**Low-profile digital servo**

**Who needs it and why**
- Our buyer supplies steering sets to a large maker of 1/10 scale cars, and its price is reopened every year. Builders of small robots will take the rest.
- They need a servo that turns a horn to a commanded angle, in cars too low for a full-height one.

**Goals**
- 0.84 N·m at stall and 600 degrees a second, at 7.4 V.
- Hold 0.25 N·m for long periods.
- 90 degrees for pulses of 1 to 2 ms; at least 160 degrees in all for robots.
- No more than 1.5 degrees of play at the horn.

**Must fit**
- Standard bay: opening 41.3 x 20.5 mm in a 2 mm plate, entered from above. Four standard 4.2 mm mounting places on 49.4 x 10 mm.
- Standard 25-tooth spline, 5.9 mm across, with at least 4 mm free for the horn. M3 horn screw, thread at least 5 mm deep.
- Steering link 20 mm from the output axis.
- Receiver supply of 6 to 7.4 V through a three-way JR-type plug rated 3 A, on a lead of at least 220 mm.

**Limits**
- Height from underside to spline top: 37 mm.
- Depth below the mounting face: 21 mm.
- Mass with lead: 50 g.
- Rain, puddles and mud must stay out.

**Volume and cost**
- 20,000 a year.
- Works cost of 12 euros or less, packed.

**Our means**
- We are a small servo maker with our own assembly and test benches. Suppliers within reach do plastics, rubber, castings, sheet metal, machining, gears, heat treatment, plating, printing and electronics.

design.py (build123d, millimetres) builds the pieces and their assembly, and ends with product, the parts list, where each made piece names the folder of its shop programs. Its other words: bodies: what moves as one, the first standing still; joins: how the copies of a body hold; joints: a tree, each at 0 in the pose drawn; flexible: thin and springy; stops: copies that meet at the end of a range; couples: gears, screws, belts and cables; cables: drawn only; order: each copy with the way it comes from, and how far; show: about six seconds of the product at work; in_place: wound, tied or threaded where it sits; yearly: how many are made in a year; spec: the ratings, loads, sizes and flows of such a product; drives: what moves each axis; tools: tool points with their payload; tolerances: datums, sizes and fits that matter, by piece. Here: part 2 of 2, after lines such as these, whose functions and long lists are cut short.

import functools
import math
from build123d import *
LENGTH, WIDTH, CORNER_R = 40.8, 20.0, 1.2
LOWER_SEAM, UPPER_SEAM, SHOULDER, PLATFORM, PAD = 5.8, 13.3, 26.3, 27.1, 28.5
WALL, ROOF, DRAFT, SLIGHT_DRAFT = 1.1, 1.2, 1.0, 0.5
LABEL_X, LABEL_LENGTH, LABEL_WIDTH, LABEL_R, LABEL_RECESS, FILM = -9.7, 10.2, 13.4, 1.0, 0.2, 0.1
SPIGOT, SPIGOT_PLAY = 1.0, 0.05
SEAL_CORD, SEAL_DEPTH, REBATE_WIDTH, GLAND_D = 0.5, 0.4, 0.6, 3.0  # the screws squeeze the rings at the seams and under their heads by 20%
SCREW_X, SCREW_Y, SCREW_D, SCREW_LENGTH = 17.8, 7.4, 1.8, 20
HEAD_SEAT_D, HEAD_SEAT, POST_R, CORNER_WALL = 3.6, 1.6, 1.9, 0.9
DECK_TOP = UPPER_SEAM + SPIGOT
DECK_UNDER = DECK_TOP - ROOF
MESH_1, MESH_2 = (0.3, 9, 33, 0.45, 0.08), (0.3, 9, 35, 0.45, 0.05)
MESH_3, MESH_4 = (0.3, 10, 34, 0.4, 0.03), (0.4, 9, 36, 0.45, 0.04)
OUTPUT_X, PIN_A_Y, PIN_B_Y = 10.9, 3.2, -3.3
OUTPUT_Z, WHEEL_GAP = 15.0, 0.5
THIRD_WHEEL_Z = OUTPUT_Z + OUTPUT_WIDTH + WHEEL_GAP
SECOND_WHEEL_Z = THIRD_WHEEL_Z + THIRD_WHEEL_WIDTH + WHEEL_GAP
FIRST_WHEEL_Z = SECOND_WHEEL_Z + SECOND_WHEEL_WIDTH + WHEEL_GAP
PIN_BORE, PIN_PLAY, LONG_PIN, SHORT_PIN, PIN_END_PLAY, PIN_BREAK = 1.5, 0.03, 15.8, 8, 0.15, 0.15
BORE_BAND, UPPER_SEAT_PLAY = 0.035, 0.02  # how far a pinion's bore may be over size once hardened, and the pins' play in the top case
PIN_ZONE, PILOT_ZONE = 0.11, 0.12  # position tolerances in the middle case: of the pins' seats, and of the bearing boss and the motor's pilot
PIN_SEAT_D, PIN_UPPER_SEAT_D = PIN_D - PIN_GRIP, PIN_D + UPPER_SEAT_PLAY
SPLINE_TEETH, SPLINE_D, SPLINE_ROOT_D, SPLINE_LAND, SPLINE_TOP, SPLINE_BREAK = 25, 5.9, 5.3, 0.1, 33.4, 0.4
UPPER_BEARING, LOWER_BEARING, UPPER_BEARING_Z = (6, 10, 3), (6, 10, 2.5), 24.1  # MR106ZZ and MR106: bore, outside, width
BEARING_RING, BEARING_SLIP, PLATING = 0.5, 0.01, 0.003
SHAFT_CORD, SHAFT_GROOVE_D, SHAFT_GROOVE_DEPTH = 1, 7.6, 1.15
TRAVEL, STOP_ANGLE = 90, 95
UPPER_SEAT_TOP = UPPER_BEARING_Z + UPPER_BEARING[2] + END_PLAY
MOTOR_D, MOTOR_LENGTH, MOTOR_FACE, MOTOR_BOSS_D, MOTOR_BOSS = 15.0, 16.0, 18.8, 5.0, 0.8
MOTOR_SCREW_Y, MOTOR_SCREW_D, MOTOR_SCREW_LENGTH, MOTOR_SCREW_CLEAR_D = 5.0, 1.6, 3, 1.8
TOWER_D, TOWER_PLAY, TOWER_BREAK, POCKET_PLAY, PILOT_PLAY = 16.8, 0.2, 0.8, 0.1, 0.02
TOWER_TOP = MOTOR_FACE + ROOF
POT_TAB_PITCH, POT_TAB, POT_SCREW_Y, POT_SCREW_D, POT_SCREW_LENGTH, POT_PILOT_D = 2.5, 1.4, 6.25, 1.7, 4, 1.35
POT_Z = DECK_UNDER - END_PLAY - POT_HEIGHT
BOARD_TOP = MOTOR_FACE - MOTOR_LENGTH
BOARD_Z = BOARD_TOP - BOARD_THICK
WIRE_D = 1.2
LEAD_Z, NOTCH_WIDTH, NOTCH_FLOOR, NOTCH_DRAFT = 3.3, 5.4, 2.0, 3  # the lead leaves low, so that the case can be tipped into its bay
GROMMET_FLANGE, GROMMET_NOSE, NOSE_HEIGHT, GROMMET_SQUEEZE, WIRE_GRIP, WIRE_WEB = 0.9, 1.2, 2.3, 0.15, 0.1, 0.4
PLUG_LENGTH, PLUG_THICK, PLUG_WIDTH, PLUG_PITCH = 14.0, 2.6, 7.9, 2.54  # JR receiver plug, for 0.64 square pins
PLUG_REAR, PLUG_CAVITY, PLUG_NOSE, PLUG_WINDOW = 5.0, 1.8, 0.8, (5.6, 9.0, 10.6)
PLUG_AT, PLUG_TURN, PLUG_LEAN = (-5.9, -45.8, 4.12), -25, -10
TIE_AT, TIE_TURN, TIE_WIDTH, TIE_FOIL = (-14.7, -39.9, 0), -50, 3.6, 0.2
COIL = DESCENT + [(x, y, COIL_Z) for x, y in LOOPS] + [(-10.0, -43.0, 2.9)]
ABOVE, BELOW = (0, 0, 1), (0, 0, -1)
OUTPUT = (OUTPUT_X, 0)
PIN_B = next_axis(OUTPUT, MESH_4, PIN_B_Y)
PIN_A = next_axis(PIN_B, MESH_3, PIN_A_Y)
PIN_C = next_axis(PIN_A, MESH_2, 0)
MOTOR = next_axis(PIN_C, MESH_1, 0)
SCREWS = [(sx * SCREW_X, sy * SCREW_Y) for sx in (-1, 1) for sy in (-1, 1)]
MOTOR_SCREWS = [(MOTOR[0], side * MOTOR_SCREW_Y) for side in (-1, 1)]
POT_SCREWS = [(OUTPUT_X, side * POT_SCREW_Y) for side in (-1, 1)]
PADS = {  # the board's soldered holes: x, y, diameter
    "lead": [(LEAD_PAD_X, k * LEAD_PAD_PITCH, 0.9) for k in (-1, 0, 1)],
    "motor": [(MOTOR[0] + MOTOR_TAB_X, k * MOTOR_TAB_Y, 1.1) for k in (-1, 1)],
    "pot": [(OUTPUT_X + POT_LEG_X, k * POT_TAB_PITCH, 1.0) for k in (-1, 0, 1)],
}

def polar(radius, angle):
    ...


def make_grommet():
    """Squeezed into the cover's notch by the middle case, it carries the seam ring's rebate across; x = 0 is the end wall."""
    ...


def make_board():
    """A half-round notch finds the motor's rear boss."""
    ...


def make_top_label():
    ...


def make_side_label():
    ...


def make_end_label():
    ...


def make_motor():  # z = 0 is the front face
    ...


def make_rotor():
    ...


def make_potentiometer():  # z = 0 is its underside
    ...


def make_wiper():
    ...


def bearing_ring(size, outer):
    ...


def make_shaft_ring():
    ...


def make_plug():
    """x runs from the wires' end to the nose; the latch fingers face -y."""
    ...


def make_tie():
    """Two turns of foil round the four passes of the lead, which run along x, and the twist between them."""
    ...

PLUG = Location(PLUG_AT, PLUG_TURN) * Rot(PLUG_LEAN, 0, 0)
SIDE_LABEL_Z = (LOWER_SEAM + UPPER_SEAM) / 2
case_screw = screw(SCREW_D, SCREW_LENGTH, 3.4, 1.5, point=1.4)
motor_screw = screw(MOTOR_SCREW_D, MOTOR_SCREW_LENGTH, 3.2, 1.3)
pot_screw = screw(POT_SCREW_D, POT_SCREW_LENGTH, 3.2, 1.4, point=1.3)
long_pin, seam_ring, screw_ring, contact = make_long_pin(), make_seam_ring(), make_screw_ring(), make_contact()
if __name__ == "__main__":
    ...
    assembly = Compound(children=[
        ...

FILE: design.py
        Location((*OUTPUT, UPPER_BEARING_Z)) * bearing_ring(UPPER_BEARING, True),  # Upper bearing outer-1
        Location((*OUTPUT, UPPER_BEARING_Z)) * bearing_ring(UPPER_BEARING, False),  # Upper bearing inner-1
        Location((*OUTPUT, OUTPUT_Z)) * bearing_ring(LOWER_BEARING, True),  # Lower bearing outer-1
        Location((*OUTPUT, OUTPUT_Z)) * bearing_ring(LOWER_BEARING, False),  # Lower bearing inner-1
        Location((*MOTOR, MOTOR_FACE)) * make_motor(),  # Motor-1
        Location((*MOTOR, MOTOR_FACE)) * make_rotor(),  # Motor rotor-1
        *[Location((*place, TOWER_TOP)) * motor_screw for place in MOTOR_SCREWS],  # Motor screw
        Location((*OUTPUT, POT_Z)) * make_potentiometer(),  # Potentiometer-1
        Location((*OUTPUT, POT_Z)) * make_wiper(),  # Potentiometer shaft-1
        *[Location((*place, POT_Z), (180, 0, 0)) * pot_screw for place in POT_SCREWS],  # Potentiometer screw
        Location((0, 0, BOARD_Z)) * make_board(),  # Board-1
        Location((LENGTH / 2, 0, 0)) * make_grommet(),  # Grommet-1
        Location((*OUTPUT, UPPER_SEAT_TOP + SHAFT_GROOVE_DEPTH / 2)) * make_shaft_ring(),  # Shaft ring-1
        *[Location((0, 0, z)) * seam_ring for z in (UPPER_SEAM + SEAL_DEPTH / 2, LOWER_SEAM - SEAL_DEPTH / 2)],  # Seam ring
        *[Location((*place, HEAD_SEAT + SEAL_DEPTH / 2)) * screw_ring for place in SCREWS],  # Screw ring
        *[Location((*place, HEAD_SEAT), (180, 0, 0)) * case_screw for place in SCREWS],  # Case screw
        Location((LABEL_X, 0, PAD - LABEL_RECESS)) * make_top_label(),  # Top label-1
        Location((0, -WIDTH / 2, SIDE_LABEL_Z), (90, 0, 0)) * make_side_label(),  # Side label-1
        Location((-LENGTH / 2, 0, LOWER_SEAM), (0, -90, 0)) * make_end_label(),  # End label-1
        PLUG * make_plug(),  # Plug-1
        *[PLUG * Pos(0, 0, k * PLUG_PITCH) * contact for k in (-1, 0, 1)],  # Plug contact
        Location(TIE_AT, TIE_TURN) * make_tie(),  # Tie-1
    ])


def lead_wire(k, colour):
    """One wire of the ribbon: k is 1 for the signal, which leaves on the -y side and then lies on top."""
    x, y, _ = PADS["lead"][1 - k]
    end = LENGTH / 2
    way = [["case", [x, y, BOARD_TOP + WIRE_D / 2], [1, 0, 0]], ["case", [end - WALL - SPIGOT_PLAY - GROMMET_FLANGE, -k * WIRE_D, LEAD_Z], [1, 0, 0]],
           ["case", [end + GROMMET_NOSE + 0.5, -k * WIRE_D, LEAD_Z], [1, 0, 0]]]
    twist = (29.0, -0.2 - 0.8 * k * WIRE_D, LEAD_Z + 0.6 * k * WIRE_D)
    fan = lambda i: 1.3 if i == len(COIL) - 1 else 1
    mouth, crimp = (tuple((PLUG * Pos(along, 0, k * PLUG_PITCH)).position) for along in (0, PLUG_REAR / 2))
    points = [way[-1][1], twist, *[(px, py, pz + k * WIRE_D * fan(i)) for i, (px, py, pz) in enumerate(COIL)], mouth]
    for before, here, after in zip(points, points[1:], points[2:]):
        heading = (Vector(here) - Vector(before)).normalized() + (Vector(after) - Vector(here)).normalized()
        way.append(["case", list(here), list(heading.normalized())])
    into = [*polar(1, math.radians(PLUG_TURN)), 0]
    return {"d": WIRE_D, "finish": colour, "through": way + [["case", list(mouth), into], ["case", list(crimp), into]]}


def axle(name, place, z):
    return {"name": name, "type": "hinge", "on": "case", "moves": name, "at": [*place, z], "axis": [0, 0, 1]}


def geared(follows, drive, mesh, between):
    return {"follows": follows, "drive": drive, "ratio": -mesh[2] / mesh[1], "between": between}


def put(copies, way, travel=30):
    return {"put": copies, "from": list(way), "travel": travel}


def numbered(name, count):
    return [f"{name}-{k + 1}" for k in range(count)]


# Behind lead and bridge the motor stalls at 6.1 mN m; the greased train passes 72% of it, and lets it run at 19,500 rpm.
VOLTS, MOTOR_OHMS = 7.4, 3.6
STALL_TORQUE, NO_LOAD_SPEED = 0.84, 600  # at the output: N m and degrees a second
MOTOR_NAME = "iron-core brushed DC motor 1516, 7.4 V 20700 rpm, stall 6.3 mN m 2.05 A, knurled shaft 1.5, board tabs"
POT_NAME = "servo potentiometer 5 kOhm linear, 220 degrees, shaft 3 with flats, two lugs, board legs"
PLUG_NAME = "JR servo plug, 3 crimp sockets at 2.54, 3 A"
UPPER_NAME, LOWER_NAME = "ball bearing MR106ZZ 6x10x3, shielded", "ball bearing MR106 6x10x2.5"  # static rating 218 N; the lower one bears 148 N at stall
CASE = {"material": "PA6-GF30", "finish": "#eeeef0 plastic"}
BRASS, HARD = {"material": "brass C360", "finish": "brass"}, {"material": "case-hardening steel 16MnCr5", "finish": "steel"}
STEEL = {"material": "alloy steel 42CrMo4", "finish": "steel"}

product = {
    "name": "Low-profile digital servo",
    "yearly": 20000,
    "pieces": {
        "Top case": {"folder": "top_case", **CASE},
        "Middle case": {"folder": "middle_case", **CASE},
        "Bottom cover": {"folder": "bottom_cover", **CASE},
        "Output gear": {"folder": "output_gear", **STEEL, "finish": "nickel"},
        "Third pinion": {"folder": "third_pinion", **HARD},
        "Third wheel": {"folder": "third_wheel", **STEEL},
        "Second pinion": {"folder": "second_pinion", **HARD},
        "Second wheel": {"folder": "second_wheel", **BRASS},
        "First pinion": {"folder": "first_pinion", **HARD},
        "First wheel": {"folder": "first_wheel", **BRASS},
        "Motor pinion": {"folder": "motor_pinion", **BRASS},
        "Long pin": {"folder": "long_pin", "material": "bearing steel 100Cr6", "finish": "steel"},
        "Short pin": {"folder": "short_pin", "material": "bearing steel 100Cr6", "finish": "steel"},
        "Sensor key": {"folder": "sensor_key", "material": "PA6", "finish": "white plastic"},
        "Grommet": {"folder": "grommet", "material": "rubber NBR", "finish": "black rubber"},
        "Board": {"folder": "board", "material": "FR4", "finish": "green plastic"},
        "Top label": {"folder": "top_label", "material": "PET", "finish": "#b8243c plastic"},
        "Side label": {"folder": "side_label", "material": "PET", "finish": "clear"},
        "End label": {"folder": "end_label", "material": "PET", "finish": "white plastic"},
        "Motor": {"bought": MOTOR_NAME, "material": "steel", "finish": "zinc steel", "grams": 7.5,
                  "threads": [{"male": False, "d": MOTOR_SCREW_D, "pitch": 0.35, "from": [0, y, 0], "to": [0, y, -2.4]} for _, y in MOTOR_SCREWS]},
        "Motor rotor": {"bought": MOTOR_NAME, "material": "steel", "finish": "steel", "grams": 4.5},
        "Potentiometer": {"bought": POT_NAME, "material": "plastic", "finish": "black plastic", "grams": 0.7},
        "Potentiometer shaft": {"bought": POT_NAME, "material": "plastic", "finish": "black plastic", "grams": 0.2},
        "Upper bearing outer": {"bought": UPPER_NAME, "material": "steel", "finish": "steel", "grams": 0.45},
        "Upper bearing inner": {"bought": UPPER_NAME, "material": "steel", "finish": "steel", "grams": 0.25},
        "Lower bearing outer": {"bought": LOWER_NAME, "material": "steel", "finish": "steel", "grams": 0.4},
        "Lower bearing inner": {"bought": LOWER_NAME, "material": "steel", "finish": "steel", "grams": 0.2},
        "Case screw": {"bought": f"TAPPING {SCREW_D}x{SCREW_LENGTH}"},
        "Motor screw": {"bought": f"ISO7045 M{MOTOR_SCREW_D}x{MOTOR_SCREW_LENGTH}"},  # set with thread locker
        "Potentiometer screw": {"bought": f"TAPPING {POT_SCREW_D}x{POT_SCREW_LENGTH}"},
        "Shaft ring": {"bought": f"ORING {UPPER_BEARING[0]}x{SHAFT_CORD}"},
        "Seam ring": {"bought": f"O-ring 35x{SEAL_CORD} NBR 50 Shore A", "material": "rubber NBR", "finish": "black rubber"},
        "Screw ring": {"bought": f"ORING {SCREW_D}x{SEAL_CORD}"},
        "Plug": {"bought": PLUG_NAME, "material": "plastic", "finish": "black plastic", "grams": 0.25},
        "Plug contact": {"bought": PLUG_NAME, "material": "phosphor bronze", "finish": "tin", "grams": 0.08},
        "Tie": {"bought": "foil twist tie 3.6 wide", "material": "aluminium foil", "finish": "chrome", "grams": 0.1, "flexible": True},
    },
    "bodies": {
        "case": ["Middle case-1"],
        "output": ["Output gear-1", "Sensor key-1", "Potentiometer shaft-1", "Upper bearing inner-1", "Lower bearing outer-1"],
        "third gear": ["Third pinion-1", "Third wheel-1"],
        "second gear": ["Second pinion-1", "Second wheel-1"],
        "first gear": ["First pinion-1", "First wheel-1"],
        "rotor": ["Motor rotor-1", "Motor pinion-1"],
    },
    "joins": [
        *[[f"{stage} wheel-1", f"{stage} pinion-1", "press"] for stage in ("First", "Second", "Third")],
        ["Motor pinion-1", "Motor rotor-1", "press"],  # lightly, on the knurl, with retaining compound for a bore that is drilled wide
        *[["Sensor key-1", copy, "press"] for copy in ("Output gear-1", "Potentiometer shaft-1")],
        # These are only pushed in: the two cases trap them, and they carry no torque
        *[[copy, "Middle case-1", "press"] for copy in ("Long pin-1", "Long pin-2", "Short pin-1")],
        *[["Board-1", copy, "solder"] for copy in ("Motor-1", "Potentiometer-1")],
        ["Top label-1", "Top case-1", "glue"],  # the labels are self-adhesive
        *[[label, "Middle case-1", "glue"] for label in ("Side label-1", "End label-1")],
    ],
    "joints": [
        {**axle("output", OUTPUT, UPPER_BEARING_Z), "range": [-TRAVEL, TRAVEL]},  # the controller's limits; pulses of 1 to 2 ms command the middle 90 degrees
        axle("third gear", PIN_B, THIRD_WHEEL_Z),
        axle("second gear", PIN_A, SECOND_WHEEL_Z),
        axle("first gear", PIN_C, FIRST_WHEEL_Z),
        axle("rotor", MOTOR, MOTOR_FACE),
    ],
    "stops": [{"joint": "output", "at": side * STOP_ANGLE, "between": ["Output gear-1", "Top case-1"]} for side in (-1, 1)],
    "couples": [
        geared("third gear", "output", MESH_4, ["Third pinion-1", "Output gear-1"]),
        geared("second gear", "third gear", MESH_3, ["Second pinion-1", "Third wheel-1"]),
        geared("first gear", "second gear", MESH_2, ["First pinion-1", "Second wheel-1"]),
        geared("rotor", "first gear", MESH_1, ["Motor pinion-1", "First wheel-1"]),
    ],
    "drives": [{"joint": "output", "by": ["Motor-1", "Motor rotor-1"], "rated": round(STALL_TORQUE / 3, 2), "peak": STALL_TORQUE, "speed": NO_LOAD_SPEED, "brake": False}],
    "tools": [{"on": "Output gear-1", "at": [*OUTPUT, SPLINE_TOP], "payload_kg": 4.3}],
    # Rails: 6 to 7.4 V, 2 A at stall and 2.5 A at most, from the receiver by the plug (3 A) and the red and brown wires (24 AWG) to J1;
    #        3.3 V, 10 mA, from regulator U2, for controller U1 and the potentiometer.
    # Motor: its tabs are soldered in M1. H-bridge Q1 to Q4 (4 A), switched by U1, drives it, brakes it or lets it coast;
    #        Q5 and Q6 turn the upper pair on, and through D1 and D2 hold the lower switch of the same leg off.
    # Potentiometer: its legs are soldered in RV1, its wiper on U1's converter. Command: the orange wire to J1, through R1 to U1.
    # U1 needs a servo firmware, loaded through TP1. It keeps the output within TRAVEL, leaves 5 us of dead time, and brakes to a quarter
    # of full speed before it reverses. It cuts the drive to a third after 3 s of stall, and off while its own temperature sensor,
    # 1.5 from the motor's can, reads over 70 C, or while R7 pulls an open wiper to ground.
    # There is no holding brake and no stop button: pulling the plug cuts the drive.
    "cables": [lead_wire(1, "#e06a28 plastic"), lead_wire(0, "#b01820 plastic"), lead_wire(-1, "#4a2018 plastic")],
    "order": [
        {"put": ["Middle case-1"]},
        put(["Potentiometer-1", "Potentiometer shaft-1"], BELOW),
        put(numbered("Potentiometer screw", 2), BELOW),
        {"group": "motor", "steps": [{"put": ["Motor-1", "Motor rotor-1"]}, put(["Motor pinion-1"], ABOVE)]},
        put(["@motor"], BELOW),
        put(numbered("Motor screw", 2), ABOVE),
        put(["Long pin-1", "Long pin-2", "Short pin-1"], ABOVE),
        put(["Lower bearing outer-1", "Lower bearing inner-1"], ABOVE),
        # The potentiometer is turned to its middle, and the output gear goes on with its lug at mid travel.
        {"group": "output", "steps": [{"put": ["Output gear-1"]}, put(["Sensor key-1"], BELOW)]},
        put(["@output"], ABOVE),
        *[step for stage in ("Third", "Second", "First") for step in (
            {"group": f"{stage.lower()} gear", "steps": [{"put": [f"{stage} pinion-1"]}, put([f"{stage} wheel-1"], ABOVE)]},
            put([f"@{stage.lower()} gear"], ABOVE))],
        put(["Upper bearing outer-1", "Upper bearing inner-1"], ABOVE),  # slips on, and off again for a change of gears
        put(["Shaft ring-1", "Seam ring-1"], ABOVE),  # greased
        put(["Top case-1"], ABOVE),
        put(["Seam ring-2"], BELOW),
        put(["Board-1"], BELOW),  # it comes with its lead, and is soldered to the five tabs on its open underside
        put(["Grommet-1"], BELOW),  # threaded on the lead
        put(["Bottom cover-1"], BELOW),
        put(numbered("Screw ring", 4), BELOW),
        put(numbered("Case screw", 4), BELOW),
        put(["Top label-1"], ABOVE),
        put(["Side label-1"], (0, -1, 0)),
        put(["End label-1"], (-1, 0, 0)),
        put(["Plug-1", *numbered("Plug contact", 3)], ABOVE),  # the lead is bought with its plug crimped on
        {"put": ["Tie-1"], "in_place": "tied"},
    ],
    # The middle case sets the gears' centre distances: the mould's core pins are corrected from the first shots until its seats gauge so.
    "tolerances": {"Middle case": {
        "datums": [[OUTPUT_X, SCREW_Y, DECK_TOP], [PIN_A[0] + PIN_SEAT_D / 2, PIN_A_Y, DECK_UNDER], [PIN_B[0] + PIN_SEAT_D / 2, PIN_B_Y, DECK_UNDER]],
        "features": [{"at": [*place, z], "d": size, "position": zone} for place, z, size, zone in (
            (OUTPUT, OUTPUT_Z + LOWER_BEARING[2] / 2, LOWER_BEARING[0] - BEARING_SLIP, PILOT_ZONE),
            (PIN_B, DECK_UNDER, PIN_SEAT_D, PIN_ZONE),
            (PIN_A, DECK_UNDER, PIN_SEAT_D, PIN_ZONE),
            (PIN_C, TOWER_TOP, PIN_SEAT_D, PIN_ZONE),
            (MOTOR, MOTOR_FACE + ROOF / 2, MOTOR_BOSS_D + PILOT_PLAY, PILOT_ZONE))]},
        # The pinions' bores are plug-gauged after hardening.
        **{f"{stage} pinion": {"features": [{"at": [0, 0, 1], "d": PIN_BORE, "size": [0, BORE_BAND]}]} for stage in ("First", "Second", "Third")}},
    "show": [{"move": {"output": angle}, "seconds": seconds} for angle, seconds in ((45, 0.8), (-45, 1.2), (TRAVEL, 1.4), (-TRAVEL, 1.8), (0, 1.0))],
    "spec": {"grams": 42, "volts": VOLTS, "watts": 15,
             "loads": [{"joint": "output", "newton_metres": STALL_TORQUE}],
             "mates": [["Output gear-1", "M3"]]},
}
